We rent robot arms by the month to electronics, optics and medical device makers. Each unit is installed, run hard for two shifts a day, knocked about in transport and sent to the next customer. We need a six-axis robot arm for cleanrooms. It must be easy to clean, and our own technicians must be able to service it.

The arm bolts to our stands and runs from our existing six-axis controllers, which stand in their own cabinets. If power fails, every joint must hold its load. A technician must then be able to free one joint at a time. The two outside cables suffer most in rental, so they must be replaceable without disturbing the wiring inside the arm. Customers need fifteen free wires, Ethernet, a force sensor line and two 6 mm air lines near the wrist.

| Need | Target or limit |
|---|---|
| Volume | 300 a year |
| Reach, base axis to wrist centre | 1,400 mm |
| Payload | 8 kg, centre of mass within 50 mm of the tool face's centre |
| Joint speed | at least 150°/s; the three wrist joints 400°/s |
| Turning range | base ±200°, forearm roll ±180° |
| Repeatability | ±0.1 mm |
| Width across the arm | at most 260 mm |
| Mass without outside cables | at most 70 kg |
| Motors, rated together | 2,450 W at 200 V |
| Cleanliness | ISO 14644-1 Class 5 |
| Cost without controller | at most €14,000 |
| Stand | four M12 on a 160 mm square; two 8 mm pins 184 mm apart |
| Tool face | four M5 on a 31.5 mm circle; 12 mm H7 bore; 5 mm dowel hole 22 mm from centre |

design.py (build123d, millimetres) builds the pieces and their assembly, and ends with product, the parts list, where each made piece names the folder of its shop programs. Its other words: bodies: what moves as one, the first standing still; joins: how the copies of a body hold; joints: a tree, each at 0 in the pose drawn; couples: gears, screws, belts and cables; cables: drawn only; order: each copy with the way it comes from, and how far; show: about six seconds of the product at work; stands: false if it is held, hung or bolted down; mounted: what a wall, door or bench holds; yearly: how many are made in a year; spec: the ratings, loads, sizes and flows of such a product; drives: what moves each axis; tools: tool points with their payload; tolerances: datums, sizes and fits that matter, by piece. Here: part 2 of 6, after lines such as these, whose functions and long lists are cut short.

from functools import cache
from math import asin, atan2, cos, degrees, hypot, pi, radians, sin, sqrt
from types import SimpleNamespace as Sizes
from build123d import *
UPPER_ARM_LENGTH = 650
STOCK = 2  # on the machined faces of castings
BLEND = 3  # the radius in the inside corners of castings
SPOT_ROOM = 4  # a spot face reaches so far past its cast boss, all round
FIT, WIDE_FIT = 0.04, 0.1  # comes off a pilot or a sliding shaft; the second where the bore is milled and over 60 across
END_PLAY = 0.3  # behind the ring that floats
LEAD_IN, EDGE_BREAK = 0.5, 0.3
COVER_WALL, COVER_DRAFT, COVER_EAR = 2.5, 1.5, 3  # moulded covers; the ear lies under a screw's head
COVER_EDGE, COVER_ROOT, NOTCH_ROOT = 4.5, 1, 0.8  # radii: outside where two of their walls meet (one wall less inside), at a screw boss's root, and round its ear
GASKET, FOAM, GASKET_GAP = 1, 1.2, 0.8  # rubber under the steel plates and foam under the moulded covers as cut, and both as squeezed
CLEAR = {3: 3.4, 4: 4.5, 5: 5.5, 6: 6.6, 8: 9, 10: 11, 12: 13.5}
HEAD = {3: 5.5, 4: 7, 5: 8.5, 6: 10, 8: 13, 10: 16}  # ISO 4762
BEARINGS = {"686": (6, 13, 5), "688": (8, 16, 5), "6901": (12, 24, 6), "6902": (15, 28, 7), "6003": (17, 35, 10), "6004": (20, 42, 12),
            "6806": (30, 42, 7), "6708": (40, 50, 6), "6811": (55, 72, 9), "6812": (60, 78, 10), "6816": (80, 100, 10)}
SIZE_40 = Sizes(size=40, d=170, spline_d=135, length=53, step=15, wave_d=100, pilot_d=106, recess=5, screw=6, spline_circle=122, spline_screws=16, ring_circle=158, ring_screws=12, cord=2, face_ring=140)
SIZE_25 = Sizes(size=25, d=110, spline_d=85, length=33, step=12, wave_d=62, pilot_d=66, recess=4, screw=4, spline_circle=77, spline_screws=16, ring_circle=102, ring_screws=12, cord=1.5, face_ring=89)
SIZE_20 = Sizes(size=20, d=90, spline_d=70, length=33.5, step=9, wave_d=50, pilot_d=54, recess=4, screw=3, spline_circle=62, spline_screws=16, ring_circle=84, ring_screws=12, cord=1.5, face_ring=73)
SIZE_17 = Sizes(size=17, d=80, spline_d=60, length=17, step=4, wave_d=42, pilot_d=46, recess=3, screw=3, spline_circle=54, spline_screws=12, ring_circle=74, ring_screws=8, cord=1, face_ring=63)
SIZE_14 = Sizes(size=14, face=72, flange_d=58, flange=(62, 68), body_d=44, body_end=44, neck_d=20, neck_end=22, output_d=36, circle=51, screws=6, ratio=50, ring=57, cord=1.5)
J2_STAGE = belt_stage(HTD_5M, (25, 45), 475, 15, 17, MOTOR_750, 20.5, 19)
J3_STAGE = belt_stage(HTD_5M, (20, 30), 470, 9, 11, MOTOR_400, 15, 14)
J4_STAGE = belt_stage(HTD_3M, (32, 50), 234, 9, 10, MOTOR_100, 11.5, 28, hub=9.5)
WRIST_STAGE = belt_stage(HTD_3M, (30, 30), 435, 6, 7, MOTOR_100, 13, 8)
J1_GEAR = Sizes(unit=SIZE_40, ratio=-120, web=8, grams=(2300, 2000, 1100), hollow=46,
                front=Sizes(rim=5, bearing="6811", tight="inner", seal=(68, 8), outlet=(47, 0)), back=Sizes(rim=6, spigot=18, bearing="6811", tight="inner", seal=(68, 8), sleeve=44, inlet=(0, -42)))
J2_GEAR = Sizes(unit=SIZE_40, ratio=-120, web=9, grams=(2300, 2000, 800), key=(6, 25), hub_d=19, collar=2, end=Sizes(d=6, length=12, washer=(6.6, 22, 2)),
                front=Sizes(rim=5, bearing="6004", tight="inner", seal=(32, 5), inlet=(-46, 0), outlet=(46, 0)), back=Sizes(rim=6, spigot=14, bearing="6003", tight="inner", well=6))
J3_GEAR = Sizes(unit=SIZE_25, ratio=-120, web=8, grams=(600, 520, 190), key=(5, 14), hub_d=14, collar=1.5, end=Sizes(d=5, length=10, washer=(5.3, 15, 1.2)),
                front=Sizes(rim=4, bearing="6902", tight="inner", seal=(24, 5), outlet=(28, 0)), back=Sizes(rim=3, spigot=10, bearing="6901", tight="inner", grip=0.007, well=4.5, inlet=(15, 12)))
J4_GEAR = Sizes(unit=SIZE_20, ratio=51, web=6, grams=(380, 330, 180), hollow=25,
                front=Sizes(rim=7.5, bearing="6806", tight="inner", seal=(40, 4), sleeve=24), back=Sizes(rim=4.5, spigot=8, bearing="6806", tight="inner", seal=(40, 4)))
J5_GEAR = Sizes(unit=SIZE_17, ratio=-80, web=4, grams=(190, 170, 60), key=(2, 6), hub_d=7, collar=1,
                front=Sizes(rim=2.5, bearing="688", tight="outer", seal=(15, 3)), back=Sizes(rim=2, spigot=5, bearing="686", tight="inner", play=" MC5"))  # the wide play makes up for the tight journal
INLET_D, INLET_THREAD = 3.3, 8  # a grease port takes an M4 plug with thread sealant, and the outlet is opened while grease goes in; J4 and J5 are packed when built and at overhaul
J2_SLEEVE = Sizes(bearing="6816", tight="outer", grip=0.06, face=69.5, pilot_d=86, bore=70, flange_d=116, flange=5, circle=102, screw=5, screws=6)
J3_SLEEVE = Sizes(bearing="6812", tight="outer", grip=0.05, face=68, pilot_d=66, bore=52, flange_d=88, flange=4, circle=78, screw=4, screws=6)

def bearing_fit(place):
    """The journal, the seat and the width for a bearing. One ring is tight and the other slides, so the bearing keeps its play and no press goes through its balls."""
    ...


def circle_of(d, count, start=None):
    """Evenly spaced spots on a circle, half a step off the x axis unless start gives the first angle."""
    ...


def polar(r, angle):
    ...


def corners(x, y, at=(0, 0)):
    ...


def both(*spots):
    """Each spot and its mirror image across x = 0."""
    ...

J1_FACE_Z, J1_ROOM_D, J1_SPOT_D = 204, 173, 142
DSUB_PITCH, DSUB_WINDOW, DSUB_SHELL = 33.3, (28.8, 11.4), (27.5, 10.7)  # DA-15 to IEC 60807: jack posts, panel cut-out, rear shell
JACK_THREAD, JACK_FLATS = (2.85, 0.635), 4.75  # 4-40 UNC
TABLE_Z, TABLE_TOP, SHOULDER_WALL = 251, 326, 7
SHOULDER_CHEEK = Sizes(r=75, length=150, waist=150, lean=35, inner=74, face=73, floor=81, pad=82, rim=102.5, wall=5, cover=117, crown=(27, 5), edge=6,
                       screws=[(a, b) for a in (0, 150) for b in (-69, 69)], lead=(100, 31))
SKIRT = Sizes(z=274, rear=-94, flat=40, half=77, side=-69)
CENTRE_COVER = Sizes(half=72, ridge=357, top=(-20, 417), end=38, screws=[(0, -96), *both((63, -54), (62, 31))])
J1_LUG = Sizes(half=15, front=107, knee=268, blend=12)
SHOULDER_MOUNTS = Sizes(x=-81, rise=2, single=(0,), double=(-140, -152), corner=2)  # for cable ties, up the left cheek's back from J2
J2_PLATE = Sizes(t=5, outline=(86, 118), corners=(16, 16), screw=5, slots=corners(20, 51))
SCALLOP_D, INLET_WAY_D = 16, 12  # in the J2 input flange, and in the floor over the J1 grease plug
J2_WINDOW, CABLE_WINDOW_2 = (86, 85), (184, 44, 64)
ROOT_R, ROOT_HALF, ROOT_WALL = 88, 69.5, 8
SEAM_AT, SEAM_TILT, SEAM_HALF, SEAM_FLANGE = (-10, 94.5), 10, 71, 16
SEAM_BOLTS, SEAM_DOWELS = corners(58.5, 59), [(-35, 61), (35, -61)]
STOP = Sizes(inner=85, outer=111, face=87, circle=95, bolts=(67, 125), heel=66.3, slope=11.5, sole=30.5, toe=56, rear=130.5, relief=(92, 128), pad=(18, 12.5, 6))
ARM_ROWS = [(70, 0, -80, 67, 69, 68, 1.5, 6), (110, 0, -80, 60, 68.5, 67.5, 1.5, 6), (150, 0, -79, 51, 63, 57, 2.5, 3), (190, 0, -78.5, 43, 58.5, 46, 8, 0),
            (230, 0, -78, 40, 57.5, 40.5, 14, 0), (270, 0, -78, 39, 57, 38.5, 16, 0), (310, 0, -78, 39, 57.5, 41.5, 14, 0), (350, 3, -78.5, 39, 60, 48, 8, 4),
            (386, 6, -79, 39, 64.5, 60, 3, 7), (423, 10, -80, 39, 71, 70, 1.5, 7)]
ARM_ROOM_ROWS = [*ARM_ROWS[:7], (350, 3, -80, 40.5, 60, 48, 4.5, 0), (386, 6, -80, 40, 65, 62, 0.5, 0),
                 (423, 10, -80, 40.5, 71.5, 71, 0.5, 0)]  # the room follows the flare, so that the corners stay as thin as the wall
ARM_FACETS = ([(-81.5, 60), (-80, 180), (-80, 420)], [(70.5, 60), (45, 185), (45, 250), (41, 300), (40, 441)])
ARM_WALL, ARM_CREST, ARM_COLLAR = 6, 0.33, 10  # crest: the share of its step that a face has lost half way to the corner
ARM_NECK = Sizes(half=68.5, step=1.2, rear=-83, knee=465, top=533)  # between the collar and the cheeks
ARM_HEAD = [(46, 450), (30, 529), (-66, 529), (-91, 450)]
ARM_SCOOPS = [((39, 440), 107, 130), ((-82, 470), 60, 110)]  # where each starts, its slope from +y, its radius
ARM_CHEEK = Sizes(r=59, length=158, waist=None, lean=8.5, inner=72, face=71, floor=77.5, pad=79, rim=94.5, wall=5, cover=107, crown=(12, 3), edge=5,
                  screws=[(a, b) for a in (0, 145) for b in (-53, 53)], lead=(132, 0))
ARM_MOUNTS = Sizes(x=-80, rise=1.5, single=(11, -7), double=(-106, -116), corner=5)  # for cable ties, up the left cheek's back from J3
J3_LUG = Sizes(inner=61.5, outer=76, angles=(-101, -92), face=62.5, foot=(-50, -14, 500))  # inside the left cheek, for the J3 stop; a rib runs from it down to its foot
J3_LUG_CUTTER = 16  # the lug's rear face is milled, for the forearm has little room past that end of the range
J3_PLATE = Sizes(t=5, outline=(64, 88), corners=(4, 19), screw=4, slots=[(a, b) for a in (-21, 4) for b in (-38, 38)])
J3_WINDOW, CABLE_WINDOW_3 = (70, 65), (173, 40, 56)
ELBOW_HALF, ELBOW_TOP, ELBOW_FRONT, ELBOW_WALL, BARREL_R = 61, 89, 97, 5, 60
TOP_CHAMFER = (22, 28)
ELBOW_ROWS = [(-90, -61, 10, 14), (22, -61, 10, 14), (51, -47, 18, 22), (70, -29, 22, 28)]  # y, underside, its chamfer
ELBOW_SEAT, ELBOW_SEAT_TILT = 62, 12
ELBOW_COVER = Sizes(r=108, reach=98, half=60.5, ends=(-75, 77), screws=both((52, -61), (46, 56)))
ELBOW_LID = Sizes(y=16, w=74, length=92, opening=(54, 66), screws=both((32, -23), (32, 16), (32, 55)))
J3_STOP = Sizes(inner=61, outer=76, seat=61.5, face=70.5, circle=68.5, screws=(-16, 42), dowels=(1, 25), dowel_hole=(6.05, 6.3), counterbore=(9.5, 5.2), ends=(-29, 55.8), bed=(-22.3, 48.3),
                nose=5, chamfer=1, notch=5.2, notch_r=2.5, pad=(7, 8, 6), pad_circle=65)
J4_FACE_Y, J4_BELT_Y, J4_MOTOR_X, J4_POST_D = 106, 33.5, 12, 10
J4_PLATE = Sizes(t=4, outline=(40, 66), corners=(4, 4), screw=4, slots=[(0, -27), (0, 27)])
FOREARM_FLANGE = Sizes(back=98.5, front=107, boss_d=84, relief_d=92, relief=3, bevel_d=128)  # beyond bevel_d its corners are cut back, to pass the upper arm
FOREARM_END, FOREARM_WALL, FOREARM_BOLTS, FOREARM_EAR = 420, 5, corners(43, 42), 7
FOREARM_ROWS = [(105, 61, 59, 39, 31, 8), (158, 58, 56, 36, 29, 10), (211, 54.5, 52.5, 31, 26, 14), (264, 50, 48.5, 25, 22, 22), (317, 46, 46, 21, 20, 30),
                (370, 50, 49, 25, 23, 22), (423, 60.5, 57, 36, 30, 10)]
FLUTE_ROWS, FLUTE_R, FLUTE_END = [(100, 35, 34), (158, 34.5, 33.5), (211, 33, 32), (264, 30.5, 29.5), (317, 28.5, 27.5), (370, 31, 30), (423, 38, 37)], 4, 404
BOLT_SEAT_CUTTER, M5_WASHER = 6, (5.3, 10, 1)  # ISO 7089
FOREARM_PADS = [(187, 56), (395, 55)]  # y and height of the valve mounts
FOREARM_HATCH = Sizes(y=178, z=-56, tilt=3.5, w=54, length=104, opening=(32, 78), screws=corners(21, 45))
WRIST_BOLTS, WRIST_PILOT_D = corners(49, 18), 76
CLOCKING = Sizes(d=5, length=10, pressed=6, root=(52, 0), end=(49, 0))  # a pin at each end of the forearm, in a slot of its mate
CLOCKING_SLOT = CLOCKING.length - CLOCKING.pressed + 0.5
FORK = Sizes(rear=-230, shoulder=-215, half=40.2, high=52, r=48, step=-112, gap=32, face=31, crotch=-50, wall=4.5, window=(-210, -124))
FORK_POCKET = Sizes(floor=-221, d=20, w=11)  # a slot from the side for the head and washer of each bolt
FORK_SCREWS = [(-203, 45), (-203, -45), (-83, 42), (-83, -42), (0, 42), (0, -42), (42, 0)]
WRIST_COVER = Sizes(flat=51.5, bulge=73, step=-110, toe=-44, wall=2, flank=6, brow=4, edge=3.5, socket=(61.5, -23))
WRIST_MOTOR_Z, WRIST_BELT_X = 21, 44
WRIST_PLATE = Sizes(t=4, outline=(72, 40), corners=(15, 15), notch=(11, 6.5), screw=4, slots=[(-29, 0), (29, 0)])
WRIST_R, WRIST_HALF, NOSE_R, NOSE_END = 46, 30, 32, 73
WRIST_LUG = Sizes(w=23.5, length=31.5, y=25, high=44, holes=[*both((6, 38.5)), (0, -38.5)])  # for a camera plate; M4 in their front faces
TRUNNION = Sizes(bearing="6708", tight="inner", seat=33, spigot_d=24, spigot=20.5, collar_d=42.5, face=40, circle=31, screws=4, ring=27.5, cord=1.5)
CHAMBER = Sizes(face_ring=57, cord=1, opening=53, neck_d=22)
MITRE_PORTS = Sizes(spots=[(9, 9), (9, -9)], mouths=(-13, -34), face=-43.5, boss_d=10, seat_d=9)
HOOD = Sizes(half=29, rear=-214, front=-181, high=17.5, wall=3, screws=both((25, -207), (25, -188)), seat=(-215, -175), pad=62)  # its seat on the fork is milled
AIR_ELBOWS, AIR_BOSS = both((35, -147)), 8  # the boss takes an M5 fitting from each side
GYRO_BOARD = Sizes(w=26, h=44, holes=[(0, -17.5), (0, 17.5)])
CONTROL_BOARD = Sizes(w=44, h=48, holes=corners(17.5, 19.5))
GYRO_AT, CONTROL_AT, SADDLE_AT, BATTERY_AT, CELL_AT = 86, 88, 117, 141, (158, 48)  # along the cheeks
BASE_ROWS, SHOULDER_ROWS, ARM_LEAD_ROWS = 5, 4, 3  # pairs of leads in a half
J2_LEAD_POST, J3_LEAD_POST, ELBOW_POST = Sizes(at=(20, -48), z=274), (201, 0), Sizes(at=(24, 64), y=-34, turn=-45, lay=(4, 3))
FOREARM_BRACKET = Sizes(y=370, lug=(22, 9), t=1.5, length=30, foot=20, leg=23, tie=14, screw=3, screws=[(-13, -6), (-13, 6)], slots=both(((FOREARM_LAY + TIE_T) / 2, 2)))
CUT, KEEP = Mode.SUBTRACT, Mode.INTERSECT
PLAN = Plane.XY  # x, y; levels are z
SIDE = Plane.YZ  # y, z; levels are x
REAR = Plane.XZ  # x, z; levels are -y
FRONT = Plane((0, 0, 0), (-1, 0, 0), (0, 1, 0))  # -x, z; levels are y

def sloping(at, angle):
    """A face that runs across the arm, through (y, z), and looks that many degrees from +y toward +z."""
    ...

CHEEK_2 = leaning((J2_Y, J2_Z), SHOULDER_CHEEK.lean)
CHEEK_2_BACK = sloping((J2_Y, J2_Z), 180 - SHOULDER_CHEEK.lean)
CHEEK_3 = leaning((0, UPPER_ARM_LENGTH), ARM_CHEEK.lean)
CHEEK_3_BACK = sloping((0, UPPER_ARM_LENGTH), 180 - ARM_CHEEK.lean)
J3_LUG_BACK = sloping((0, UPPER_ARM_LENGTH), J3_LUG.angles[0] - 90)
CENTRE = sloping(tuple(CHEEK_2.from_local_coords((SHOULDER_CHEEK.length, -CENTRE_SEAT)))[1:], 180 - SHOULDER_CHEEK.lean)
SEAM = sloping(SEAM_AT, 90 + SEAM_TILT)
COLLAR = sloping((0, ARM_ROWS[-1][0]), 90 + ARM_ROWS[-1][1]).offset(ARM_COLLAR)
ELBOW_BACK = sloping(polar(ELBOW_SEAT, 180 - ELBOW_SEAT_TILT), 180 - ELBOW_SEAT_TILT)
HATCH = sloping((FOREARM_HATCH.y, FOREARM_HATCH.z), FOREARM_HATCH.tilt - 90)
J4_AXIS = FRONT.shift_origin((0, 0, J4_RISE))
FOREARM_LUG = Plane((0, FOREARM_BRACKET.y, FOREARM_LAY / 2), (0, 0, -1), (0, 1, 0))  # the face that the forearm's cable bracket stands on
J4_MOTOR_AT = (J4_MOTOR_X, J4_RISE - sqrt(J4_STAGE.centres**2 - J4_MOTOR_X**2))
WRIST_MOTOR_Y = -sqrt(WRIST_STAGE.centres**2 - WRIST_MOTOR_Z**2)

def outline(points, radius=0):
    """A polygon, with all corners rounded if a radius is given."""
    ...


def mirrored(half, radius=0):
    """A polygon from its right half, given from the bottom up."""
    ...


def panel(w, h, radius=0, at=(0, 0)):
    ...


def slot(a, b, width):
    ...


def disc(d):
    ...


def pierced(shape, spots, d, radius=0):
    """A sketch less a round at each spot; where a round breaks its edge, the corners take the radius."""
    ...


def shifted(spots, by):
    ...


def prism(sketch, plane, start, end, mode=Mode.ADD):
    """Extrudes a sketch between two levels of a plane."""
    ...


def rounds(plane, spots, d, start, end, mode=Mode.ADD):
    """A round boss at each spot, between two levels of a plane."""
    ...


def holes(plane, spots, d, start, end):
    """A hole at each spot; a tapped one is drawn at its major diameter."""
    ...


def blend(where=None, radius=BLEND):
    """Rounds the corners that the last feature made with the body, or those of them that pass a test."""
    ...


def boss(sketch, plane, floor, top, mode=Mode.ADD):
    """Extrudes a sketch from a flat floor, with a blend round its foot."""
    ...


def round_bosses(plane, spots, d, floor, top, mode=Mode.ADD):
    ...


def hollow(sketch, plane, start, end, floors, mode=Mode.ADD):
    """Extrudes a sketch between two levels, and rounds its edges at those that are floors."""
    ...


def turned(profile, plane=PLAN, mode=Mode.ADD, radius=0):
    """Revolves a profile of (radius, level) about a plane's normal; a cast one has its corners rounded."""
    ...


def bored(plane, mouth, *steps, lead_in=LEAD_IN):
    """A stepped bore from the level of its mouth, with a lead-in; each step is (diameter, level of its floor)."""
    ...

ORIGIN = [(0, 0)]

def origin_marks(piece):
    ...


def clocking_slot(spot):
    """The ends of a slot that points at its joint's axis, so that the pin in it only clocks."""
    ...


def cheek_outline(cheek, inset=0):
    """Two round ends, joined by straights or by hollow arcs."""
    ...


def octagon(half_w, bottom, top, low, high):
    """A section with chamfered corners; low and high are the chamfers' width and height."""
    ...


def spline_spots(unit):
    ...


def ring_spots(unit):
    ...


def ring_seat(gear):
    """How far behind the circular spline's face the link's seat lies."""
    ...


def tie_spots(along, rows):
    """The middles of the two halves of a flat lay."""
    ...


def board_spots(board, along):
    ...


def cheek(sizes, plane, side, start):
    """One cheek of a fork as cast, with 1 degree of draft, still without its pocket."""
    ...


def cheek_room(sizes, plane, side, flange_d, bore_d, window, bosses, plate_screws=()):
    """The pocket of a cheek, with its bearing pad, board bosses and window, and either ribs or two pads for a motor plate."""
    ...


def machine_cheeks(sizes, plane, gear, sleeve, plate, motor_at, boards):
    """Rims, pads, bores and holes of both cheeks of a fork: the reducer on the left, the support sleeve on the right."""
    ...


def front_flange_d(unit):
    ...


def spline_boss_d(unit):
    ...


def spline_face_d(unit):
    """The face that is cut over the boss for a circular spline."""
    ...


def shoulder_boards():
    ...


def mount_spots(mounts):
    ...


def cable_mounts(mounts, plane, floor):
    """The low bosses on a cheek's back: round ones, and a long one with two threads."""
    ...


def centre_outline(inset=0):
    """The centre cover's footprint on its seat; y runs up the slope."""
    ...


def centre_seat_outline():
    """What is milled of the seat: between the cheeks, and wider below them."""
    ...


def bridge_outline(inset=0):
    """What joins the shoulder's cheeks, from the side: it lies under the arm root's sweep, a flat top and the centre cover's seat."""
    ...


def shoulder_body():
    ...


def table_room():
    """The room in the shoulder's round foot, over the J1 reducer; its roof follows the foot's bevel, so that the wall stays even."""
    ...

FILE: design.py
@cache
def shoulder_room():
    c = SHOULDER_CHEEK
    seat = J1_FACE_Z + ring_seat(J1_GEAR)
    along, length, width = CABLE_WINDOW_2
    with BuildPart() as part:
        prism(cheek_outline(c, SHOULDER_WALL + 0.5), CHEEK_2, -c.inner, c.inner)
        prism(bridge_outline(SHOULDER_WALL), SIDE, -c.inner, c.inner, KEEP)
        fillet([edge for edge in part.edges().filter_by(Axis.X) if edge.center().Y > 70 and edge.center().Z > 345], BLEND + 1)
        fillet([edge for edge in part.edges() if abs(edge.center().X) > c.inner - 0.1], BLEND)
        add(table_room())
        prism(centre_outline(6), CENTRE, -29, 40)
        holes(CENTRE, CENTRE_COVER.screws, 14, -13, 40)
        round_bosses(PLAN, [J2_LEAD_POST.at], 11, seat + 8, J2_LEAD_POST.z, CUT)
        turned([(0, TABLE_Z - 20), (SIZE_40.d / 2 - STOCK, TABLE_Z - 20), (SIZE_40.d / 2 - STOCK, seat - STOCK), (0, seat - STOCK)], radius=BLEND)
        rounds(PLAN, ORIGIN, 52, seat - STOCK, seat + 10)
        add(cheek_room(c, CHEEK_2, -1, front_flange_d(SIZE_40), SIZE_40.pilot_d, panel(*J2_WINDOW, 12, (J2_STAGE.centres, 0)), shoulder_boards()[-1],
                       shifted(J2_PLATE.slots, (J2_STAGE.centres, 0))))
        add(cheek_room(c, CHEEK_2, 1, J2_SLEEVE.flange_d, J2_SLEEVE.pilot_d, panel(length, width, 18, (along, 0)), shoulder_boards()[1]))
    return part.part


def make_shoulder():
    seat = J1_FACE_Z + ring_seat(J1_GEAR)
    with BuildPart() as part:
        add(shoulder_body())
        add(shoulder_room(), mode=CUT)
        holes(PLAN, ORIGIN, 2 * J1_LUG.front + 10, TABLE_Z - STOCK, TABLE_Z)
        bored(PLAN, TABLE_Z, (SIZE_40.d, seat))
        holes(PLAN, ring_spots(SIZE_40), 6, seat, seat + 13)
        holes(PLAN, [J1_GEAR.back.inlet], INLET_WAY_D, seat, seat + 9)
        holes(PLAN, [J2_LEAD_POST.at], 3, J2_LEAD_POST.z - 6, J2_LEAD_POST.z)
        holes(CHEEK_2_BACK, mount_spots(SHOULDER_MOUNTS), 3, SHOULDER_CHEEK.r - 1.5, SHOULDER_CHEEK.r + SHOULDER_MOUNTS.rise)
        machine_cheeks(SHOULDER_CHEEK, CHEEK_2, J2_GEAR, J2_SLEEVE, J2_PLATE, J2_STAGE.centres, shoulder_boards())
        prism(centre_seat_outline(), CENTRE, 0, STOCK + BLEND, CUT)
        holes(CENTRE, CENTRE_COVER.screws, 4, -8, 0)
        origin_marks("Shoulder")
    return part.part


def root_outline(inset=0):
    """The barrel and the neck that runs from it to the seam, seen from the side."""
    r = ROOT_R - inset
    ends = [tuple(SEAM.from_local_coords((0, way * (SEAM_HALF - inset), STOCK)))[1:] for way in (1, -1)]
    touch = [polar(r, degrees(atan2(z, y)) - way * (90 - degrees(asin(r / hypot(y, z))))) for (y, z), way in zip(ends, (1, -1))]
    with BuildSketch() as sketch:
        with BuildLine():
            Polyline(touch[0], *ends, touch[1])
            ThreePointArc(touch[1], (0, -r), touch[0])
        make_face()
    return sketch.sketch


@cache
def root_body():
    with BuildPart() as part:
        for side in (1, -1):
            loft([SIDE * root_outline(-1), SIDE.offset(side * (ROOT_HALF + STOCK)) * root_outline(0.4)], ruled=True)
    return part.part


@cache
def root_room():
    seat = ring_seat(J2_GEAR) - SHOULDER_CHEEK.face
    _, outside, width = BEARINGS[J2_SLEEVE.bearing]
    bore, wall, inner = SIZE_40.d / 2 - STOCK, ROOT_R - ROOT_WALL, J2_SLEEVE.face - width - 3
    with BuildPart() as part:
        turned([(0, -100), (bore, -100), (bore, seat - STOCK), (70, seat - STOCK), (70, seat + 19), (wall, seat + 24), (wall, inner - 2), (wall - 6, inner + 4),
                (outside / 2 + 10, inner + 4), (outside / 2 + 6, inner), (outside / 2 - 3, inner), (outside / 2 - 3, 100), (0, 100)], SIDE, radius=2)
        prism(panel(40, 84, 12, (31, 0)), SEAM, -40, 30)
    return part.part


def stop_spots():
    return [polar(STOP.circle, angle) for angle in STOP.bolts]


def make_arm_root():
    seat = ring_seat(J2_GEAR) - SHOULDER_CHEEK.face
    _, outside, width = bearing_fit(J2_SLEEVE)
    with BuildPart() as part:
        add(root_body())
        add(root_room(), mode=CUT)
        prism(panel(300, 300), SIDE, -ROOT_HALF, ROOT_HALF, KEEP)
        split(bisect_by=SEAM, keep=Keep.BOTTOM)
        bored(SIDE, -ROOT_HALF, (SIZE_40.d, seat))
        holes(SIDE, ring_spots(SIZE_40), 6, seat, seat + 13)
        holes(SIDE, stop_spots(), 10, -ROOT_HALF, -ROOT_HALF + 20)
        bored(SIDE, ROOT_HALF, (outside, J2_SLEEVE.face - width))
        holes(SEAM, SEAM_BOLTS, 8, -14.5, 0)
        holes(SEAM, SEAM_DOWELS, 6, -8, 0)
        origin_marks("Upper arm root")
    return part.part


def arm_section(z, tilt, rear, front, half, corner, step, flare, inset=0):
    """Arcs: nearly a rectangle at the arm's ends, a circle at its waist. The outside has a crest in front and behind, the room in it round corners."""
    bite, out = inset * (1 - min(step, 16) / 55), -inset or flare
    x, back, ahead = corner - bite, rear + step + (bite or -flare), front - step - (bite or -flare)
    with BuildSketch() as sketch:
        with BuildLine():
            for side in (1, -1):
                ThreePointArc((side * x, back), (side * (half - inset), (rear + front) / 2), (side * x, ahead))
            for y, crest in ((back, rear - out), (ahead, front + out)):
                if inset:
                    ThreePointArc((x, y), (0, crest), (-x, y))
                for side in (1, -1) * (not inset):
                    ThreePointArc((side * x, y), (side * x / 2, crest + ARM_CREST * (y - crest)), (0, crest))
        make_face()
        if inset:
            fillet(sketch.vertices(), 4 + 2 * step)
    return sloping((0, z), 90 + tilt) * sketch.sketch


def faceted(rear, front):
    """What lies between a rear and a front line of (y, z), with 1 degree of draft to each side."""
    def between(inset):
        return outline([(y + inset, z) for y, z in rear] + [(y - inset, z) for y, z in front[::-1]])

    with BuildPart() as part:
        loft([SIDE.offset(x) * between(abs(x) * sin(radians(1))) for x in (-80, 0, 80)], ruled=True)
    return part.part


def head_outline(inset=0):
    """The arm's rounded head between the cheeks, from the side."""
    with BuildSketch() as sketch:
        add(outline([*ARM_HEAD, (-120, 450), (-120, 40), (120, 40), (120, 450)]))
        fillet(sketch.vertices().group_by(Axis.Y)[-1], 35)
        if inset:
            offset(amount=-inset, kind=Kind.INTERSECTION)
    return sketch.sketch


def arm_scoops(grown=0):
    """A scoop in front of the head and one behind it let the forearm pass."""
    with BuildPart() as part:
        for start, angle, radius in ARM_SCOOPS:
            rounds(sloping(start, angle), [(0, radius if angle > 90 else -radius)], 2 * (radius + grown), -15, 115)
        prism(panel(400, 400, 0, (0, 500)), SIDE, 5 - ARM_CHEEK.inner, ARM_CHEEK.inner - 5, KEEP)
    return part.part


def bolt_pockets(grown=0):
    """The four corner pockets over the seam's bolts."""
    r = 11 + grown
    with BuildPart() as part:
        for x, y in SEAM_BOLTS:
            i, j, near, floor = x / abs(x), y / abs(y), (abs(x) - r, abs(y) - r), SEAM_FLANGE - 5 * grown
            hollow(outline([(i * near[0], j * near[1]), (i * 90, j * (near[1] - 1.5)), (i * 90, j * 90), (i * near[0], j * 90)], r - 1), SEAM, floor, 150, [floor])
    return part.part


def arm_boards():
    return {1: board_spots(CONTROL_BOARD, CONTROL_AT) + tie_spots(SADDLE_AT, ARM_LEAD_ROWS) + [J3_LEAD_POST], -1: board_spots(GYRO_BOARD, GYRO_AT)}


def j3_lug_outline():
    """As cast, with stock on its rear face."""
    (rear, front), (foot_rear, foot_front, foot_z) = J3_LUG.angles, J3_LUG.foot
    rear -= degrees(STOCK / J3_LUG.inner)
    head = [polar(J3_LUG.outer, rear), polar(J3_LUG.inner, rear), polar(J3_LUG.inner, front), polar(J3_LUG.outer, front)]
    with BuildSketch() as lug:
        add(outline([*shifted(head, (0, UPPER_ARM_LENGTH)), (foot_front, foot_z), (foot_rear, foot_z)]))
        *rest, tip, other_tip = lug.vertices().sort_by(Axis.Y)
        fillet(rest, 2 * BLEND)
        fillet([lug.vertices().sort_by_distance(corner)[0] for corner in (tip, other_tip)], 1.5)
    return lug.sketch


def j3_lug_path():
    """Where a cutter runs to face the lug's rear, just clear of the cheek."""
    return [(J3_LUG_CUTTER / 2 - ARM_CHEEK.face, -r) for r in (J3_LUG.outer, J3_LUG.inner - STOCK)]


def arm_head():
    """The neck above the collar, and the two cheeks with their blends."""
    c, neck, (rear, front) = ARM_CHEEK, ARM_NECK, (line[-1] for line in ARM_FACETS)
    with BuildPart() as part:
        prism(panel(400, 500, 0, (0, 550)), SIDE, -neck.half, neck.half)
        add([cheek(c, CHEEK_3, side, c.inner - 6) for side in (1, -1)])
        blend()
        add(faceted([(rear[0] + neck.step, 400), (rear[0] + neck.step, rear[1] + 5), (neck.rear, neck.knee), (neck.rear, neck.top)], [(front[0] - neck.step, z) for z in (400, neck.top)]), mode=KEEP)
        add([cheek(c, CHEEK_3, side, c.inner - 6) for side in (1, -1)])
        cable_mounts(ARM_MOUNTS, CHEEK_3_BACK, c.r)
        hollow(panel(230, 320, 10, (0, 615)) - head_outline(), SIDE, -c.inner, c.inner, [-c.inner, c.inner], CUT)
        split(bisect_by=COLLAR, keep=Keep.TOP)
        round_bosses(CHEEK_3, ORIGIN, spline_boss_d(SIZE_25), -c.inner, -c.face + STOCK)
        boss(j3_lug_outline(), SIDE, -c.inner, -J3_LUG.face)
    return part.part


@cache
def arm_body():
    rear, front = ARM_FACETS
    with BuildPart() as part:
        loft([arm_section(*row) for row in ARM_ROWS])
        extrude(arm_section(*ARM_ROWS[-1]), ARM_COLLAR, dir=COLLAR.z_dir)
        add(faceted(rear + [(rear[-1][0], 460)], front + [(front[-1][0], 460)]), mode=KEEP)
        extrude(part.faces().sort_by(Axis.Z)[-1], BLEND, dir=COLLAR.z_dir, taper=45)
        split(bisect_by=SEAM.offset(-STOCK), keep=Keep.TOP)
        add(bolt_pockets(), mode=CUT)
        add(arm_head())
        add(arm_scoops(), mode=CUT)
    return part.part


def sector(inner, outer, start, end, radius=0):
    """Part of a ring, between two angles."""
    middle = (start + end) / 2
    with BuildSketch() as sketch:
        with BuildLine():
            for r in (inner, outer):
                ThreePointArc(polar(r, start), polar(r, middle), polar(r, end))
            for angle in (start, end):
                Line(polar(inner, angle), polar(outer, angle))
        make_face()
        if radius:
            fillet(sketch.vertices(), radius)
    return sketch.sketch


@cache
def arm_room():
    c, half = ARM_CHEEK, ARM_NECK.half - ARM_WALL + 0.5
    along, length, width = CABLE_WINDOW_3
    with BuildPart() as part:
        loft([arm_section(*row, ARM_WALL) for row in ARM_ROOM_ROWS + [(z, 0, ARM_NECK.rear + 1, *ARM_ROWS[-1][3:]) for z in (ARM_NECK.knee, 500, ARM_NECK.top)]])
        prism(panel(300, 300), SEAM, -60, 14, CUT)
        blend()
        add(bolt_pockets(5), mode=CUT)
        hollow(head_outline(ARM_WALL - 1), SIDE, -half, half, [-half, half], KEEP)
        add(arm_scoops(ARM_WALL - 1), mode=CUT)
        prism(panel(102, 84, 12), SEAM, -30, 16)
        add(cheek_room(c, CHEEK_3, -1, front_flange_d(SIZE_25), SIZE_25.pilot_d, panel(*J3_WINDOW, 9, (J3_STAGE.centres, 0)), arm_boards()[-1],
                       shifted(J3_PLATE.slots, (J3_STAGE.centres, 0))))
        add(cheek_room(c, CHEEK_3, 1, J3_SLEEVE.flange_d, J3_SLEEVE.pilot_d, panel(length, width, 16, (along, 0)), arm_boards()[1]))
    return part.part


def make_upper_arm():
    with BuildPart() as part:
        add(arm_body())
        add(arm_room(), mode=CUT)
        split(bisect_by=SEAM, keep=Keep.TOP)
        holes(SEAM, SEAM_BOLTS, CLEAR[8], 0, SEAM_FLANGE)
        holes(SEAM, SEAM_DOWELS[:1], 6, 0, 9)
        prism(slot(*clocking_slot(SEAM_DOWELS[1]), 6), SEAM, 0, 9, CUT)
        machine_cheeks(ARM_CHEEK, CHEEK_3, J3_GEAR, J3_SLEEVE, J3_PLATE, J3_STAGE.centres, arm_boards())
        prism(slot(*j3_lug_path(), J3_LUG_CUTTER), J3_LUG_BACK, 0, ARM_CHEEK.r, CUT)
        holes(CHEEK_3_BACK, mount_spots(ARM_MOUNTS), 3, ARM_CHEEK.r - 2, ARM_CHEEK.r + ARM_MOUNTS.rise)
        origin_marks("Upper arm")
    return part.part


def elbow_shell(inset, front):
    """The elbow's eight-sided body from behind its seat to the given y."""
    rows = [row for row in ELBOW_ROWS if row[0] < front - 5]
    rows.append((front, *ELBOW_ROWS[len(rows) - (not inset)][1:]))
    bite = 0.6 * inset
    with BuildPart() as part:
        loft([FRONT.offset(y) * octagon(ELBOW_HALF - inset, bottom + inset * (1.3 if y > 30 else 1), ELBOW_TOP - inset, (w - bite, h - bite), [c - bite for c in TOP_CHAMFER])
              for y, bottom, w, h in rows], ruled=True)
    return part.part


def j4_plate_spots():
    return [(J4_MOTOR_AT[0] + across, J4_MOTOR_AT[1]) for _, across in J4_PLATE.slots]


def j4_plate_y():
    return J4_BELT_Y - J4_STAGE.stand + J4_PLATE.t


def j3_stop_spots(angles=J3_STOP.screws):
    return [polar(J3_STOP.circle, angle) for angle in angles]


def j3_stop_path(steps=2):
    """Where a cutter as wide as the J3 stop's seat runs, from one end of the block to the other."""
    start, end = J3_STOP.ends
    return [polar(J3_STOP.circle, start + (end - start) * k / steps) for k in range(steps + 1)]


def j3_stop_seat():
    with BuildSketch() as sketch:
        with BuildLine() as path:
            ThreePointArc(*j3_stop_path())
        SlotArc(path.edge(), J3_STOP.outer - J3_STOP.inner + 1)
    return sketch.sketch


def blended_onto(face, sketch, plane, floor, top):
    """A boss whose blend stops at the edges of the flat face that it stands on."""
    with BuildPart() as part:
        boss(sketch, plane, floor, top)
        extrude(face, abs(top - floor), mode=KEEP)
        prism(sketch, plane, floor, top)
    return part.part


@cache
def elbow_body():
    stop, face = J3_STOP, J3_SLEEVE.face + STOCK
    with BuildPart() as part:
        add(elbow_shell(0, ELBOW_FRONT + STOCK))
        split(bisect_by=ELBOW_BACK.offset(STOCK), keep=Keep.BOTTOM)
        (left, *_, right), top = part.faces().sort_by(Axis.X), part.faces().sort_by(Axis.Z)[-1]
        extrude(Plane((-38, 0, 0), (0, 1, 0), (-1, 0, 0)) * sector(BARREL_R - 12, stop.outer - 1, -stop.bed[1], -stop.bed[0], 6), face - 38, taper=1)  # pad for the J3 stop block
        blend()
        prism(panel(200, 200), SIDE, -face, -stop.seat - STOCK, CUT)
        rounds(SIDE, ORIGIN, 2 * BARREL_R, -ELBOW_HALF, ELBOW_HALF)
        add([blended_onto(wall, disc(2 * BARREL_R), SIDE, side * ELBOW_HALF, side * face) for wall, side in ((left, -1), (right, 1))])
        boss(disc(2 * BARREL_R) & sector(10, 80, stop.bed[0] + 7, stop.bed[1] - 7), SIDE, -stop.seat - STOCK, -face)
        add(blended_onto(top, panel(ELBOW_LID.w, ELBOW_LID.length, 6, (0, ELBOW_LID.y)), PLAN, ELBOW_TOP, ELBOW_TOP + 0.5 + STOCK))
    return part.part

@cache
def elbow_room():
    j3_seat, j4_seat = ring_seat(J3_GEAR) - ARM_CHEEK.face, J4_FACE_Y - ring_seat(J4_GEAR)
    _, outside, width = BEARINGS[J3_SLEEVE.bearing]
    side, front = ELBOW_HALF - ELBOW_WALL, j4_seat - 13
    with BuildPart() as part:
        add(elbow_shell(ELBOW_WALL, front))
        fillet(part.faces().sort_by(Axis.Y)[-1].edges(), BLEND)
        holes(SIDE, ORIGIN, 2 * BARREL_R, -70, j3_seat + 8)
        blend(lambda at: at.X > j3_seat + 7.9)
        round_bosses(SIDE, ORIGIN, 2 * BARREL_R, -side, j3_seat + 8, CUT)
        round_bosses(SIDE, ORIGIN, outside + 12, side, J3_SLEEVE.face - width - 4, CUT)
        holes(ELBOW_BACK, ELBOW_COVER.screws, 16, -13, 40)
        prism(slot(ELBOW_POST.at, (ELBOW_POST.at[0], ELBOW_TOP), 11), REAR, -ELBOW_POST.y - 10, -ELBOW_POST.y, CUT)
        blend()
        round_bosses(PLAN, ELBOW_LID.screws, 7, ELBOW_TOP - ELBOW_WALL, ELBOW_TOP - 9, CUT)
        round_bosses(REAR, j4_plate_spots(), J4_POST_D, -front, STOCK - j4_plate_y(), CUT)
        round_bosses(SIDE, j3_stop_spots()[1:], 13, -side, 14 - ELBOW_HALF, CUT)
        hollow(disc(SIZE_25.d - 2 * STOCK), SIDE, -100, j3_seat - STOCK, [j3_seat - STOCK])
        rounds(SIDE, ORIGIN, 88, j3_seat - STOCK, j3_seat + 10)
        rounds(SIDE, ORIGIN, outside - 6, 50, 100)
        hollow(disc(SIZE_20.d - 2 * STOCK), J4_AXIS, j4_seat + STOCK, 130, [j4_seat + STOCK])
        rounds(J4_AXIS, ORIGIN, 68, front - BLEND - 1, j4_seat + STOCK)
        prism(panel(*ELBOW_LID.opening, 8, (0, ELBOW_LID.y)), PLAN, ELBOW_TOP - 12, ELBOW_TOP + 30)
    return part.part


def make_elbow():
    j3_seat, j4_seat = ring_seat(J3_GEAR) - ARM_CHEEK.face, J4_FACE_Y - ring_seat(J4_GEAR)
    _, outside, width = bearing_fit(J3_SLEEVE)
    top = ELBOW_TOP + 0.5
    with BuildPart() as part:
        add(elbow_body())
        add(elbow_room(), mode=CUT)
        prism(outline([(-100, -70), (ELBOW_FRONT, -70), (ELBOW_FRONT, top), (-100, top)]), SIDE, -J3_SLEEVE.face, J3_SLEEVE.face, KEEP)
        split(bisect_by=ELBOW_BACK, keep=Keep.BOTTOM)
        bored(SIDE, -J3_SLEEVE.face, (SIZE_25.d, j3_seat))
        holes(SIDE, ring_spots(SIZE_25), 4, j3_seat, j3_seat + 8)
        prism(j3_stop_seat(), SIDE, -J3_SLEEVE.face, -J3_STOP.seat, CUT)
        holes(SIDE, j3_stop_spots(), 5, -J3_STOP.seat, 10 - J3_STOP.seat)
        holes(SIDE, j3_stop_spots(J3_STOP.dowels), 6, -J3_STOP.seat, 8 - J3_STOP.seat)
        bored(SIDE, J3_SLEEVE.face, (outside, J3_SLEEVE.face - width))
        bored(J4_AXIS, ELBOW_FRONT, (SIZE_20.d, j4_seat))
        holes(J4_AXIS, ring_spots(SIZE_20), 3, j4_seat - 7, j4_seat)
        holes(REAR, j4_plate_spots(), J4_POST_D + 2 * SPOT_ROOM, -j4_plate_y(), -j4_plate_y() + STOCK)
        holes(REAR, j4_plate_spots(), 4, -j4_plate_y() - 8.5, -j4_plate_y())
        holes(REAR, [ELBOW_POST.at], 3, -ELBOW_POST.y - 6, -ELBOW_POST.y)
        holes(ELBOW_BACK, ELBOW_COVER.screws, 4, -8, 0)
        holes(PLAN, ELBOW_LID.screws, 3, top - 6.5, top)
        origin_marks("Elbow")
    return part.part


def forearm_section(y, half_w, half_h, top, side, radius, inset=0):
    """A rounded octagon; its sides lean 2 degrees from the parting."""
    w, h, bite = half_w - inset, half_h - inset, 0.4 * inset
    lean = w - (side - bite) * sin(radians(2))
    with BuildSketch() as sketch:
        add(mirrored([(top - bite, -h), (lean, bite - side), (w, 0), (lean, side - bite), (top - bite, h)]))
        fillet([v for v in sketch.vertices() if abs(v.Y) > 1], radius - inset)
    return FRONT.offset(y) * sketch.sketch


def corner_flutes(grown=0):
    """The four flutes that run from the forearm's bolts to its front flange; their walls and front ends have draft."""
    start, end = FOREARM_FLANGE.front + FOREARM_EAR + STOCK - 5 * grown, FLUTE_END + grown
    with BuildPart() as part:
        loft([FRONT.offset(y) * outline([(x - grown, z - grown), (80, z - grown - 1.5), (80, 80), (x - grown - 2, 80)], FLUTE_R + grown) for y, x, z in FLUTE_ROWS])
        prism(outline([(start, 0), (end, 0), (end + 3, 90), (start, 90)]), SIDE, -90, 90, KEEP)
        mirror(about=SIDE)
        mirror(about=PLAN)
    return part.part


def bolt_seat_path(side):
    """Where a cutter runs, from the top or the bottom, to face the seat of a forearm bolt's washer."""
    y, x = FOREARM_FLANGE.front + FOREARM_EAR + BOLT_SEAT_CUTTER / 2, FOREARM_BOLTS[0][0] - M5_WASHER[1] / 2
    return [(side * 66, y), (side * x, y)]


BOLT_SEAT_Z = FOREARM_BOLTS[0][1] - M5_WASHER[1] / 2 - 0.5


def hatch_seat_outline():
    return panel(FOREARM_HATCH.w + 3, FOREARM_HATCH.length + 3, 7)


@cache
def forearm_body():
    with BuildPart() as part:
        loft([forearm_section(*row) for row in FOREARM_ROWS])
        add(corner_flutes(), mode=CUT)
        for y, z in FOREARM_PADS:
            extrude(PLAN.offset(z - 7) * slot((-14, y), (14, y), 15), 7 + STOCK, taper=3)
        extrude(HATCH.offset(-8) * panel(FOREARM_HATCH.w + 1, FOREARM_HATCH.length + 1, 6), 8 + STOCK, dir=HATCH.z_dir)
    return part.part


@cache
def forearm_room():
    with BuildPart() as part:
        loft([forearm_section(*row, FOREARM_WALL) for row in FOREARM_ROWS])
        prism(panel(200, 200), FRONT, FOREARM_FLANGE.front + FOREARM_EAR + STOCK, FOREARM_END - 16, KEEP)
        add(corner_flutes(FOREARM_WALL - 0.5), mode=CUT)
        for y, z in FOREARM_PADS:
            prism(slot((-14, y), (14, y), 13), PLAN, z - 12, z, CUT)
        holes(HATCH, FOREARM_HATCH.screws, 9, -10, 0)
        prism(panel(40, FOREARM_BRACKET.lug[0], 5, (-26, 0)), FOREARM_LUG, -FOREARM_BRACKET.lug[1], 0, CUT)
        rounds(FRONT, ORIGIN, FOREARM_FLANGE.boss_d - 2 * STOCK, 75, FOREARM_FLANGE.front + 14)
        rounds(FRONT, ORIGIN, WRIST_PILOT_D - 2 * STOCK, FOREARM_END - 18, FOREARM_END + 32)
        prism(panel(*FOREARM_HATCH.opening, 8), HATCH, -14, 20)
    return part.part


def make_forearm():
    root = FOREARM_FLANGE.front
    with BuildPart() as part:
        add(forearm_body())
        add(forearm_room(), mode=CUT)
        prism(panel(200, 200), FRONT, root, FOREARM_END, KEEP)
        bored(FRONT, root, (FOREARM_FLANGE.boss_d, root + 6))
        for side, up in corners(1, 1):
            prism(slot(*bolt_seat_path(side), BOLT_SEAT_CUTTER), PLAN, up * BOLT_SEAT_Z, up * 70, CUT)
        holes(FRONT, FOREARM_BOLTS, CLEAR[5], root, root + FOREARM_EAR)
        prism(slot(*clocking_slot(CLOCKING.root), CLOCKING.d), FRONT, root, root + CLOCKING_SLOT, CUT)
        holes(FRONT, [CLOCKING.end], CLOCKING.d, FOREARM_END - CLOCKING.pressed, FOREARM_END)
        bored(FRONT, FOREARM_END, (WRIST_PILOT_D, FOREARM_END - 4))
        holes(FRONT, WRIST_BOLTS, 5, FOREARM_END - 12, FOREARM_END)
        for y, z in FOREARM_PADS:
            prism(panel(50, 16, 0, (0, y)), PLAN, z, z + STOCK, CUT)
            holes(PLAN, both((14, y)), 4, z - 7, z)
        prism(hatch_seat_outline(), HATCH, 0, STOCK, CUT)
        holes(HATCH, FOREARM_HATCH.screws, 3, -6.5, 0)
        holes(FOREARM_LUG, FOREARM_BRACKET.screws, 3, -FOREARM_BRACKET.lug[1], 0)
    return part.part


def fork_outline(inset=0):
    """The wrist fork from the side, without its rear flange."""
    rear, high, r = FORK.shoulder + inset, FORK.high - inset, FORK.r - inset
    with BuildSketch() as sketch:
        with BuildLine():
            Polyline((0, r), (FORK.step + 12, r), (FORK.step, high), (rear, high), (rear, -high), (FORK.step, -high), (FORK.step + 12, -r), (0, -r))
            ThreePointArc((0, -r), (r, 0), (0, r))
        make_face()
    return sketch.sketch


def hood_seat(width, short=0):
    rear, front = HOOD.seat
    return panel(width, front - rear - short, 0, (0, (front + rear - short) / 2))


def wrist_plate_spots(side):
    """The screws of the J6 motor's plate (right, above) or the J5 motor's (left, below)."""
    return [(WRIST_MOTOR_Y + along, side * WRIST_MOTOR_Z) for along, _ in WRIST_PLATE.slots]


def wrist_ledges(side, length):
    """The ledges under a motor plate: each leans away from its motor to the wall, from its screw to a point so far on."""
    return [(spot, shifted([polar(length, side * angle)], spot)[0]) for spot, angle in zip(wrist_plate_spots(side), (135, 45))]


def wrist_gap(grown=0):
    """The air between the wrist fork's cheeks, with scoops for the nose at 135 degrees."""
    with BuildPart() as part:
        hollow(panel(140, 140, 0, (70 + FORK.crotch - grown, 0)), SIDE, -FORK.gap, FORK.gap, [-FORK.gap, FORK.gap])
        hollow(disc(2 * (62 + grown)), SIDE, -14 - grown, 14 + grown, [-14 - grown, 14 + grown])  # for the wrist's lugs
        for angle in (135, -135):
            rounds(sloping((0, 0), angle), ORIGIN, 2 * (NOSE_R + 3 + grown), 0, 110)
        prism(panel(400, 200), SIDE, -FORK.gap, FORK.gap, KEEP)
    return part.part


@cache
def fork_body():
    with BuildPart() as part:
        prism(fork_outline(), SIDE, -FORK.half - STOCK, FORK.half + STOCK)
        add(wrist_gap(), mode=CUT)
        for side in (1, -1):
            round_bosses(SIDE, ORIGIN, spline_boss_d(SIZE_17), side * FORK.gap, side * (FORK.face - STOCK))
        boss(hood_seat(HOOD.pad, SPOT_ROOM), PLAN, FORK.high, FORK.high + STOCK)
        neck = panel(2 * (FORK.half + STOCK), 2 * FORK.high + STOCK, 0, (0, STOCK / 2))
        flange = FRONT.to_local_coords(forearm_section(0, *FOREARM_ROWS[-1][1:], 0.5))
        prism(flange, FRONT, FORK.rear - 3 - STOCK, FORK.shoulder)
        add(blended_onto(FRONT.offset(FORK.shoulder) * flange.face(), neck, FRONT, FORK.shoulder, FORK.shoulder + BLEND))
    return part.part


def fork_window():
    rear, front = FORK.window
    return pierced(panel(front - rear, 2 * (FORK.high - FORK.wall), 4, ((front + rear) / 2, 0)), FORK_SCREWS[:2], 11)


@cache
def fork_room():
    ledge = WRIST_BELT_X - WRIST_STAGE.stand
    high = FORK.high - FORK.wall
    with BuildPart() as part:
        hollow(outline([(FORK.shoulder, -high), (FORK.step, -high), (FORK.crotch - 8, 0), (FORK.step, high), (FORK.shoulder, high)], 4), SIDE, -FORK.gap, FORK.gap, [-FORK.gap, FORK.gap])
        add(wrist_gap(5), mode=CUT)
        prism(fork_window(), SIDE, -60, 60)
        rounds(FRONT, ORIGIN, WRIST_PILOT_D - 10, FORK.rear - 30, FORK.shoulder + 6)
        for side in (1, -1):
            for ends in wrist_ledges(side, 38):
                prism(slot(*ends, 11), SIDE, side * (ledge - 9), side * (ledge + STOCK), CUT)
        for x, y in AIR_ELBOWS:
            prism(slot((x, y), (2 * x, y), 11), PLAN, FORK.high - AIR_BOSS, high, CUT)
        prism(panel(26, 16, 5, (0, HOOD.front - 19)), PLAN, high - 5, FORK.high + 20)
        rounds(SIDE, ORIGIN, SIZE_17.pilot_d - 2 * STOCK, -60, 60)
    return part.part


def fork_pocket_path(z):
    """Where the middle of a T-slot cutter runs, as (y, z), to open a bolt's pocket from the front and leave it a flat floor."""
    return [(FORK_POCKET.floor + FORK_POCKET.d / 2 + lift, z + way * M5_WASHER[1] / 2) for lift, way in ((7, -1), (0, -1), (0, 1), (7, 1))]


def fork_pocket(z):
    with BuildSketch() as sketch:
        offset(outline(fork_pocket_path(z)), FORK_POCKET.d / 2)
    return sketch.sketch


def make_wrist_fork():
    ledge, spigot = WRIST_BELT_X - WRIST_STAGE.stand, (WRIST_PILOT_D - WIDE_FIT) / 2
    _, outside, _ = bearing_fit(TRUNNION)
    with BuildPart() as part:
        add(fork_body())
        add(fork_room(), mode=CUT)
        turned([(0, FORK.rear - 6), (0, FORK.rear - 3), (spigot - LEAD_IN, FORK.rear - 3), (spigot, FORK.rear - 3 + LEAD_IN), (spigot, FORK.rear), (80, FORK.rear), (80, FORK.rear - 6)], FRONT, CUT)
        holes(FRONT, WRIST_BOLTS, CLEAR[5], FORK.rear, FORK.shoulder)
        for x, z in WRIST_BOLTS:
            prism(fork_pocket(z), SIDE, x - FORK_POCKET.w / 2, x + FORK_POCKET.w / 2, CUT)
        prism(slot(*clocking_slot(CLOCKING.end), CLOCKING.d), FRONT, FORK.rear, FORK.rear + CLOCKING_SLOT, CUT)
        for side in (1, -1):
            prism(panel(300, 120, 0, (FORK.shoulder + 150, 0)), SIDE, side * FORK.half, side * (FORK.half + STOCK + BLEND), CUT)
            holes(SIDE, FORK_SCREWS, 3, side * (FORK.half - 6), side * FORK.half)
            holes(SIDE, ORIGIN, spline_face_d(SIZE_17), side * (FORK.face - STOCK), side * FORK.face)
            for ends in wrist_ledges(side, 4):
                prism(slot(*ends, 16), SIDE, side * ledge, side * FORK.half, CUT)
            holes(SIDE, wrist_plate_spots(side), 4, side * (ledge - 9), side * ledge)
        holes(SIDE, ORIGIN, front_flange_d(SIZE_17) + 1.5, -FORK.half, -FORK.face - J5_GEAR.web)
        bored(SIDE, -FORK.face - J5_GEAR.web, (SIZE_17.pilot_d, -FORK.face))
        holes(SIDE, spline_spots(SIZE_17), CLEAR[3], -FORK.half, -FORK.face)
        bored(SIDE, FORK.half, (outside, TRUNNION.seat - END_PLAY), (outside - 3, FORK.face))
        prism(hood_seat(2 * FORK.half + 10), PLAN, FORK.high, FORK.high + 8, CUT)
        holes(PLAN, HOOD.screws, 3, FORK.high - FORK.wall - 1, FORK.high)
        holes(PLAN, AIR_ELBOWS, 5, FORK.high - AIR_BOSS, FORK.high)
        origin_marks("Wrist fork")
    return part.part


@cache
def wrist_body():
    with BuildPart() as part:
        rounds(SIDE, ORIGIN, 2 * WRIST_R, -WRIST_HALF - STOCK, WRIST_HALF + STOCK)
        rounds(FRONT, ORIGIN, 2 * NOSE_R, 30, NOSE_END + STOCK)
        extrude(panel(WRIST_LUG.w, WRIST_LUG.length, 3, (0, WRIST_LUG.y)), WRIST_LUG.high, both=True, taper=1)
    return part.part


@cache
def wrist_room():
    seat, floor, lip = ring_seat(J5_GEAR) - FORK.face, SIZE_14.body_end + 1.5, CHAMBER.opening / 2
    with BuildPart() as part:
        turned([(0, -60), (SIZE_17.d / 2 - STOCK, -60), (SIZE_17.d / 2 - STOCK, seat - STOCK), (lip, seat - STOCK), (lip, seat + 7), (39, seat + 13), (39, TRUNNION.spigot - 0.5),
                (0, TRUNNION.spigot - 0.5)], SIDE, radius=2)
        turned([(0, floor), (SIZE_14.body_d / 2 - STOCK, floor), (SIZE_14.body_d / 2 - STOCK, NOSE_END + 25), (0, NOSE_END + 25)], FRONT, radius=2)
        for spot, mouth in zip(MITRE_PORTS.spots, MITRE_PORTS.mouths):
            holes(PLAN, [spot], MITRE_PORTS.boss_d, -WRIST_R, mouth)
    return part.part


def make_wrist_housing():
    seat, unit, ports, lug_front = ring_seat(J5_GEAR) - FORK.face, SIZE_14, MITRE_PORTS, WRIST_LUG.y + WRIST_LUG.length / 2
    with BuildPart() as part:
        add(wrist_body())
        add(wrist_room(), mode=CUT)
        prism(panel(2 * NOSE_END, 100), SIDE, -WRIST_HALF, WRIST_HALF, KEEP)
        bored(SIDE, -WRIST_HALF, (SIZE_17.d, seat))
        holes(SIDE, ring_spots(SIZE_17), 3, seat, seat + 6)
        bored(SIDE, WRIST_HALF, (TRUNNION.spigot_d, TRUNNION.spigot - 0.5))
        holes(SIDE, circle_of(TRUNNION.circle, TRUNNION.screws), 3, WRIST_HALF - 7, WRIST_HALF)
        holes(FRONT, ORIGIN, unit.flange_d + 0.5, unit.flange[0], NOSE_END)
        bored(FRONT, unit.flange[0], (unit.body_d, unit.body_end - 0.5), (CHAMBER.neck_d, unit.neck_end))
        holes(FRONT, circle_of(unit.circle, unit.screws), 3, unit.flange[0] - 7, unit.flange[0])
        holes(FRONT, WRIST_LUG.holes, 4, lug_front - 7, lug_front)
        holes(PLAN, ports.spots, ports.seat_d, -WRIST_R, ports.face)
        holes(PLAN, ports.spots, 4, ports.face, ports.face + INLET_THREAD)
        holes(PLAN, ports.spots, INLET_D, ports.face, max(ports.mouths))
        origin_marks("Wrist housing")
    return part.part


# ================================================================ moulded covers
# Each lies with its rim on z = 0, and a foot under each screw sets the squeeze of its foam gasket. shell(inset) is its outside, or with the wall as inset the room in it.
def notch(x, y, angle, width):
    return slot((x, y), shifted([polar(25, angle)], (x, y))[0], width)


def cover_room(shell, spots, screw, wall, ties=()):
    """The room in a cover, less the bosses round its screws' notches; each spot is (x, y, the angle that its notch opens to). A tie joins a boss to a second wall."""
    with BuildSketch() as bosses:
        add([notch(*spot, HEAD[screw] + 2 + 2 * wall) for spot in (*spots, *ties)])
    with BuildPart() as part:
        add(shell(wall))
        for face in bosses.faces():
            extrude(PLAN.offset(-1) * face, 45, taper=-COVER_DRAFT, mode=CUT)
            blend(lambda at: at.Z > 0.05, COVER_ROOT)
    return part.part


def notch_room(spot, screw):
    with BuildPart() as part:
        extrude(PLAN.offset(COVER_EAR) * notch(*spot, HEAD[screw] + 2), 45, taper=-COVER_DRAFT)
        fillet(part.faces().sort_by(Axis.Z)[0].edges(), NOTCH_ROOT)
    return part.part


def cover(shell, spots, screw, wall=COVER_WALL, ties=()):
    with BuildPart() as part:
        add(shell(0))
        add(cover_room(shell, spots, screw, wall, ties), mode=CUT)
        add([notch_room(spot, screw) for spot in spots], mode=CUT)
        with Locations(*[(x, y, -GASKET_GAP / 2) for x, y, _ in spots]):
            Cone(HEAD[screw] / 2 - 0.1, HEAD[screw] / 2, GASKET_GAP)
        holes(PLAN, [spot[:2] for spot in spots], CLEAR[screw], -GASKET_GAP, COVER_EAR)
    return part.part


def cheek_shell(sizes, inset):
    """A shallow pan on a cheek's outline, with a flat, straight-sided crown that slopes off to a round edge."""
    (run, fall), height = sizes.crown, sizes.cover - sizes.rim - GASKET_GAP - inset
    with BuildPart() as crown:
        loft([PLAN.offset(height - k * fall) * slot((0, 0), (sizes.length, 0), 2 * (sizes.r - 1 + (k - 1) * run)) for k in (4, 0)], ruled=True)
    with BuildPart() as part:
        extrude(cheek_outline(sizes, inset + 0.5), height + 1, taper=COVER_DRAFT)
        add(crown.part, mode=KEEP)
        blend(radius=sizes.edge - inset)
    return part.part


def cheek_notches(sizes):
    return [(x, y, 90 if y > 0 else -90) for x, y in sizes.screws]


def shoulder_cover_shell(inset):
    return cheek_shell(SHOULDER_CHEEK, inset)


def make_shoulder_side_cover():
    return cover(shoulder_cover_shell, cheek_notches(SHOULDER_CHEEK), 4)


def arm_cover_shell(inset):
    return cheek_shell(ARM_CHEEK, inset)


def make_arm_side_cover():
    return cover(arm_cover_shell, cheek_notches(ARM_CHEEK), 4)


def centre_cover_shell(inset):
    """A wedge: three facets stand upright behind the shoulder, and the top slopes up toward J2."""
    shoulder = CENTRE.offset(GASKET_GAP).location.inverse()
    rear, (top_y, top_z), ridge = SKIRT.rear + inset, CENTRE_COVER.top, CENTRE_COVER.ridge
    rise = (top_z - ridge) / (top_y - SKIRT.rear)
    knee = ridge + inset * (rise - hypot(1, rise))
    with BuildPart() as part:
        extrude(centre_outline(inset), 60, taper=COVER_DRAFT)
        prism(mirrored([(SKIRT.flat - inset / 3, rear), (SKIRT.half + 6, SKIRT.side + 4 + 1.2 * inset), (SKIRT.half + 6, 30)], 6), Plane(shoulder), 250, 450, KEEP)
        blend(lambda at: at.Z > 0.1, COVER_EDGE + 0.2 - inset)
        prism(outline([(rear - 5, 250), (rear - 5, knee - 5 * rise), (rear + 120, knee + 120 * rise), (rear + 120, 250)]), Plane(shoulder * SIDE.location), -90, 90, KEEP)
        top = max(part.faces(), key=lambda face: face.normal_at().Z)
        fillet([edge for edge in top.edges() if edge.center().Z > 1], COVER_EDGE - inset)
    return part.part


def centre_notches():
    return [(x, y, -90 if not x else (0 if x > 0 else 180)) for x, y in CENTRE_COVER.screws]


def centre_ties():
    """The two upper bosses fill their corners."""
    return [(x, y, 90) for x, y in CENTRE_COVER.screws if y > 0]


def make_shoulder_centre_cover():
    return cover(centre_cover_shell, centre_notches(), 4, ties=centre_ties())


def elbow_cover_outline(inset=0):
    low, high = ELBOW_COVER.ends
    with BuildSketch() as sketch:
        add(octagon(ELBOW_COVER.half - inset, low + inset, high - inset, [c - 0.6 * inset for c in ELBOW_ROWS[0][2:]], [c - 0.6 * inset for c in TOP_CHAMFER]))
        fillet(sketch.vertices(), 9 - inset)
    return sketch.sketch


def elbow_cover_shell(inset):
    """A barrel crown with sloped flanks over the elbow's eight-sided back."""
    r, half = ELBOW_COVER.r - inset, ELBOW_COVER.half - inset
    axis = SIDE.shift_origin((0, 0, ELBOW_COVER.reach - ELBOW_SEAT - GASKET_GAP - ELBOW_COVER.r))
    with BuildPart() as crown:
        turned([(0, -half - 4), (r - 7, -half - 4), (r, 8 - half), (r, half - 8), (r - 7, half + 4), (0, half + 4)], axis.rotated((180, 0, 0)))
        fillet(crown.edges().filter_by(GeomType.CIRCLE).group_by(SortBy.RADIUS)[-1], 8 - inset)
    with BuildPart() as part:
        extrude(elbow_cover_outline(inset), 40, taper=COVER_DRAFT)
        add(crown.part, mode=KEEP)
        blend(radius=COVER_EDGE - inset)
    return part.part


def elbow_notches():
    """Each opens square to its corner."""
    return [(x, y, (35 if x > 0 else 145) * (1 if y > 0 else -1)) for x, y in ELBOW_COVER.screws]


def make_elbow_cover():
    return cover(elbow_cover_shell, elbow_notches(), 4)


def wrist_cover_outline(inset=0):
    with BuildSketch() as sketch:
        add(fork_outline(inset + 0.5))
        fillet(sketch.vertices().filter_by_position(Axis.X, FORK.step - 1, -1), 10)
        fillet(sketch.vertices().group_by(Axis.X)[0], COVER_EDGE - inset)
    return sketch.sketch


def wrist_cover_shell(inset):
    """Flat over the belt, bulged over the motors; the upper half ramps down to the flat, the lower half ends in a step for a socket."""
    c, rim = WRIST_COVER, FORK.half + GASKET_GAP
    flat, bulge, step = c.flat - rim - inset, c.bulge - rim - inset, c.step - inset
    with BuildPart() as part:
        prism(outline([(-260, -40), (-20, -40), (-20, flat - 4), (c.toe - inset, flat - 4), (step + 6, bulge - 1), (-135, bulge), (-186, bulge - 2), (-260, bulge - 24)], 15), REAR, -100, 100)
        split(bisect_by=PLAN.offset(-1))
        prism(mirrored([(124 - 1.5 * inset, bulge - 73), (36 - inset / 2, bulge + 1)]), SIDE, -270, 0, KEEP)  # the sloped flanks
        blend(lambda at: at.Z > 0, c.flank - inset)
        extrude(PLAN.offset(-1) * panel(140, 100, c.brow + inset, (step + 71, inset - 54)), 40, taper=-COVER_DRAFT, mode=CUT)  # the step
        blend(lambda at: at.Z > 0, c.brow - inset)
        prism(panel(340, 200, 0, (c.step, 0)), PLAN, -1, flat)
        blend(lambda at: abs(at.Z - flat) < 0.01 and at.X > -200, c.wall / 2 + inset)
        extrude(wrist_cover_outline(inset), 40, taper=COVER_DRAFT, mode=KEEP)
        blend(lambda at: at.Z > 0.1, c.edge - inset)
    return part.part


def wrist_notches():
    return [(x, y, degrees(atan2(y, 0 if y else x))) for x, y in FORK_SCREWS]


def wrist_socket_face():
    """The outside of the cover's step, at the middle of its socket."""
    x, z = WRIST_COVER.socket
    rise, draft = x - FORK.half - GASKET_GAP, radians(COVER_DRAFT)
    return Plane((WRIST_COVER.step + 1 - (rise + 1) * sin(draft) / cos(draft), z, rise), (0, 1, 0), (cos(draft), 0, sin(draft)))


def make_wrist_side_cover():
    with BuildPart() as part:
        add(cover(wrist_cover_shell, wrist_notches(), 3, WRIST_COVER.wall))
        holes(wrist_socket_face(), ORIGIN, 12.5, -6, 2)
    return part.part


HOOD_POCKET = DSUB_PITCH + JACK_FLATS + 0.25


def hood_face():
    """The hood's front, which leans back 15 degrees; its origin is the middle of the user socket."""
    return sloping((HOOD.front, 8.5), 15)


def make_connector_hood():
    """Printed, as its tool would not pay, and sealed with filler and paint. About J5, with its rim on z = 0 and a foot under each screw."""
    with BuildPart() as part:
        with BuildSketch(FRONT.offset(HOOD.rear)):
            with BuildLine():
                Polyline((HOOD.half, HOOD.high - 5), (HOOD.half, 0), (-HOOD.half, 0), (-HOOD.half, HOOD.high - 5))
                ThreePointArc((-HOOD.half, HOOD.high - 5), (0, HOOD.high), (HOOD.half, HOOD.high - 5))
            make_face()
        extrude(amount=40)
        split(bisect_by=hood_face(), keep=Keep.BOTTOM)
        split(bisect_by=sloping((HOOD.rear, 7), 112), keep=Keep.BOTTOM)
        prism(outline([(HOOD.rear + 4, 0), (HOOD.front - 4, 0), (HOOD.front - 7, 14), (HOOD.rear + 4, 6)]), SIDE, -13.5, 13.5, CUT)
        prism(dsub_window((0, 0)), hood_face(), -8, 0, CUT)
        prism(panel(HOOD_POCKET, 18, 1, (0, 5)), hood_face(), -HOOD.wall - 8, -HOOD.wall, CUT)  # open below only; its sides hold the jack posts' nuts
        rounds(PLAN, HOOD.screws, HEAD[3], -GASKET_GAP, 0)
        holes(PLAN, HOOD.screws, CLEAR[3], -GASKET_GAP, COVER_EAR)
        for x, y in HOOD.screws:
            prism(slot((x, y), (1.5 * x, y), 7), PLAN, COVER_EAR, HOOD.high, CUT)
    return part.part


# ================================================================ sheet: plates and gaskets
def sheet(shape, thickness, *bores):
    """A flat piece on z = 0; each bore is (spots, diameter)."""
    with BuildPart() as part:
        extrude(shape, thickness, dir=(0, 0, 1))
        for spots, d in bores:
            holes(PLAN, spots, d, 0, thickness)
    return part.part


def gasket(outer, inner, spots, screw):
    with BuildPart() as part:
        add(sheet(outer, GASKET, (spots, CLEAR[screw])))
        prism(inner, PLAN, 0, GASKET, CUT)
    return part.part


def foam_gasket(outer, inner, notches, screw):
    """It passes inside each of its cover's feet."""
    width = HEAD[screw] + 0.5
    with BuildPart() as part:
        prism(inner, PLAN, 0, FOAM)
        for spot in notches:
            prism(notch(*spot, width + 6.5), PLAN, 0, FOAM, CUT)
    opening = part.part
    with BuildPart() as part:
        prism(outer, PLAN, 0, FOAM)
        add(opening, mode=CUT)
        for spot in notches:
            prism(notch(*spot, width), PLAN, 0, FOAM, CUT)
    return part.part


def cheek_gasket(sizes):
    return foam_gasket(cheek_outline(sizes, 0.5), cheek_outline(sizes, sizes.wall), cheek_notches(sizes), 4)


def make_shoulder_side_gasket():
    return cheek_gasket(SHOULDER_CHEEK)


def make_arm_side_gasket():
    return cheek_gasket(ARM_CHEEK)
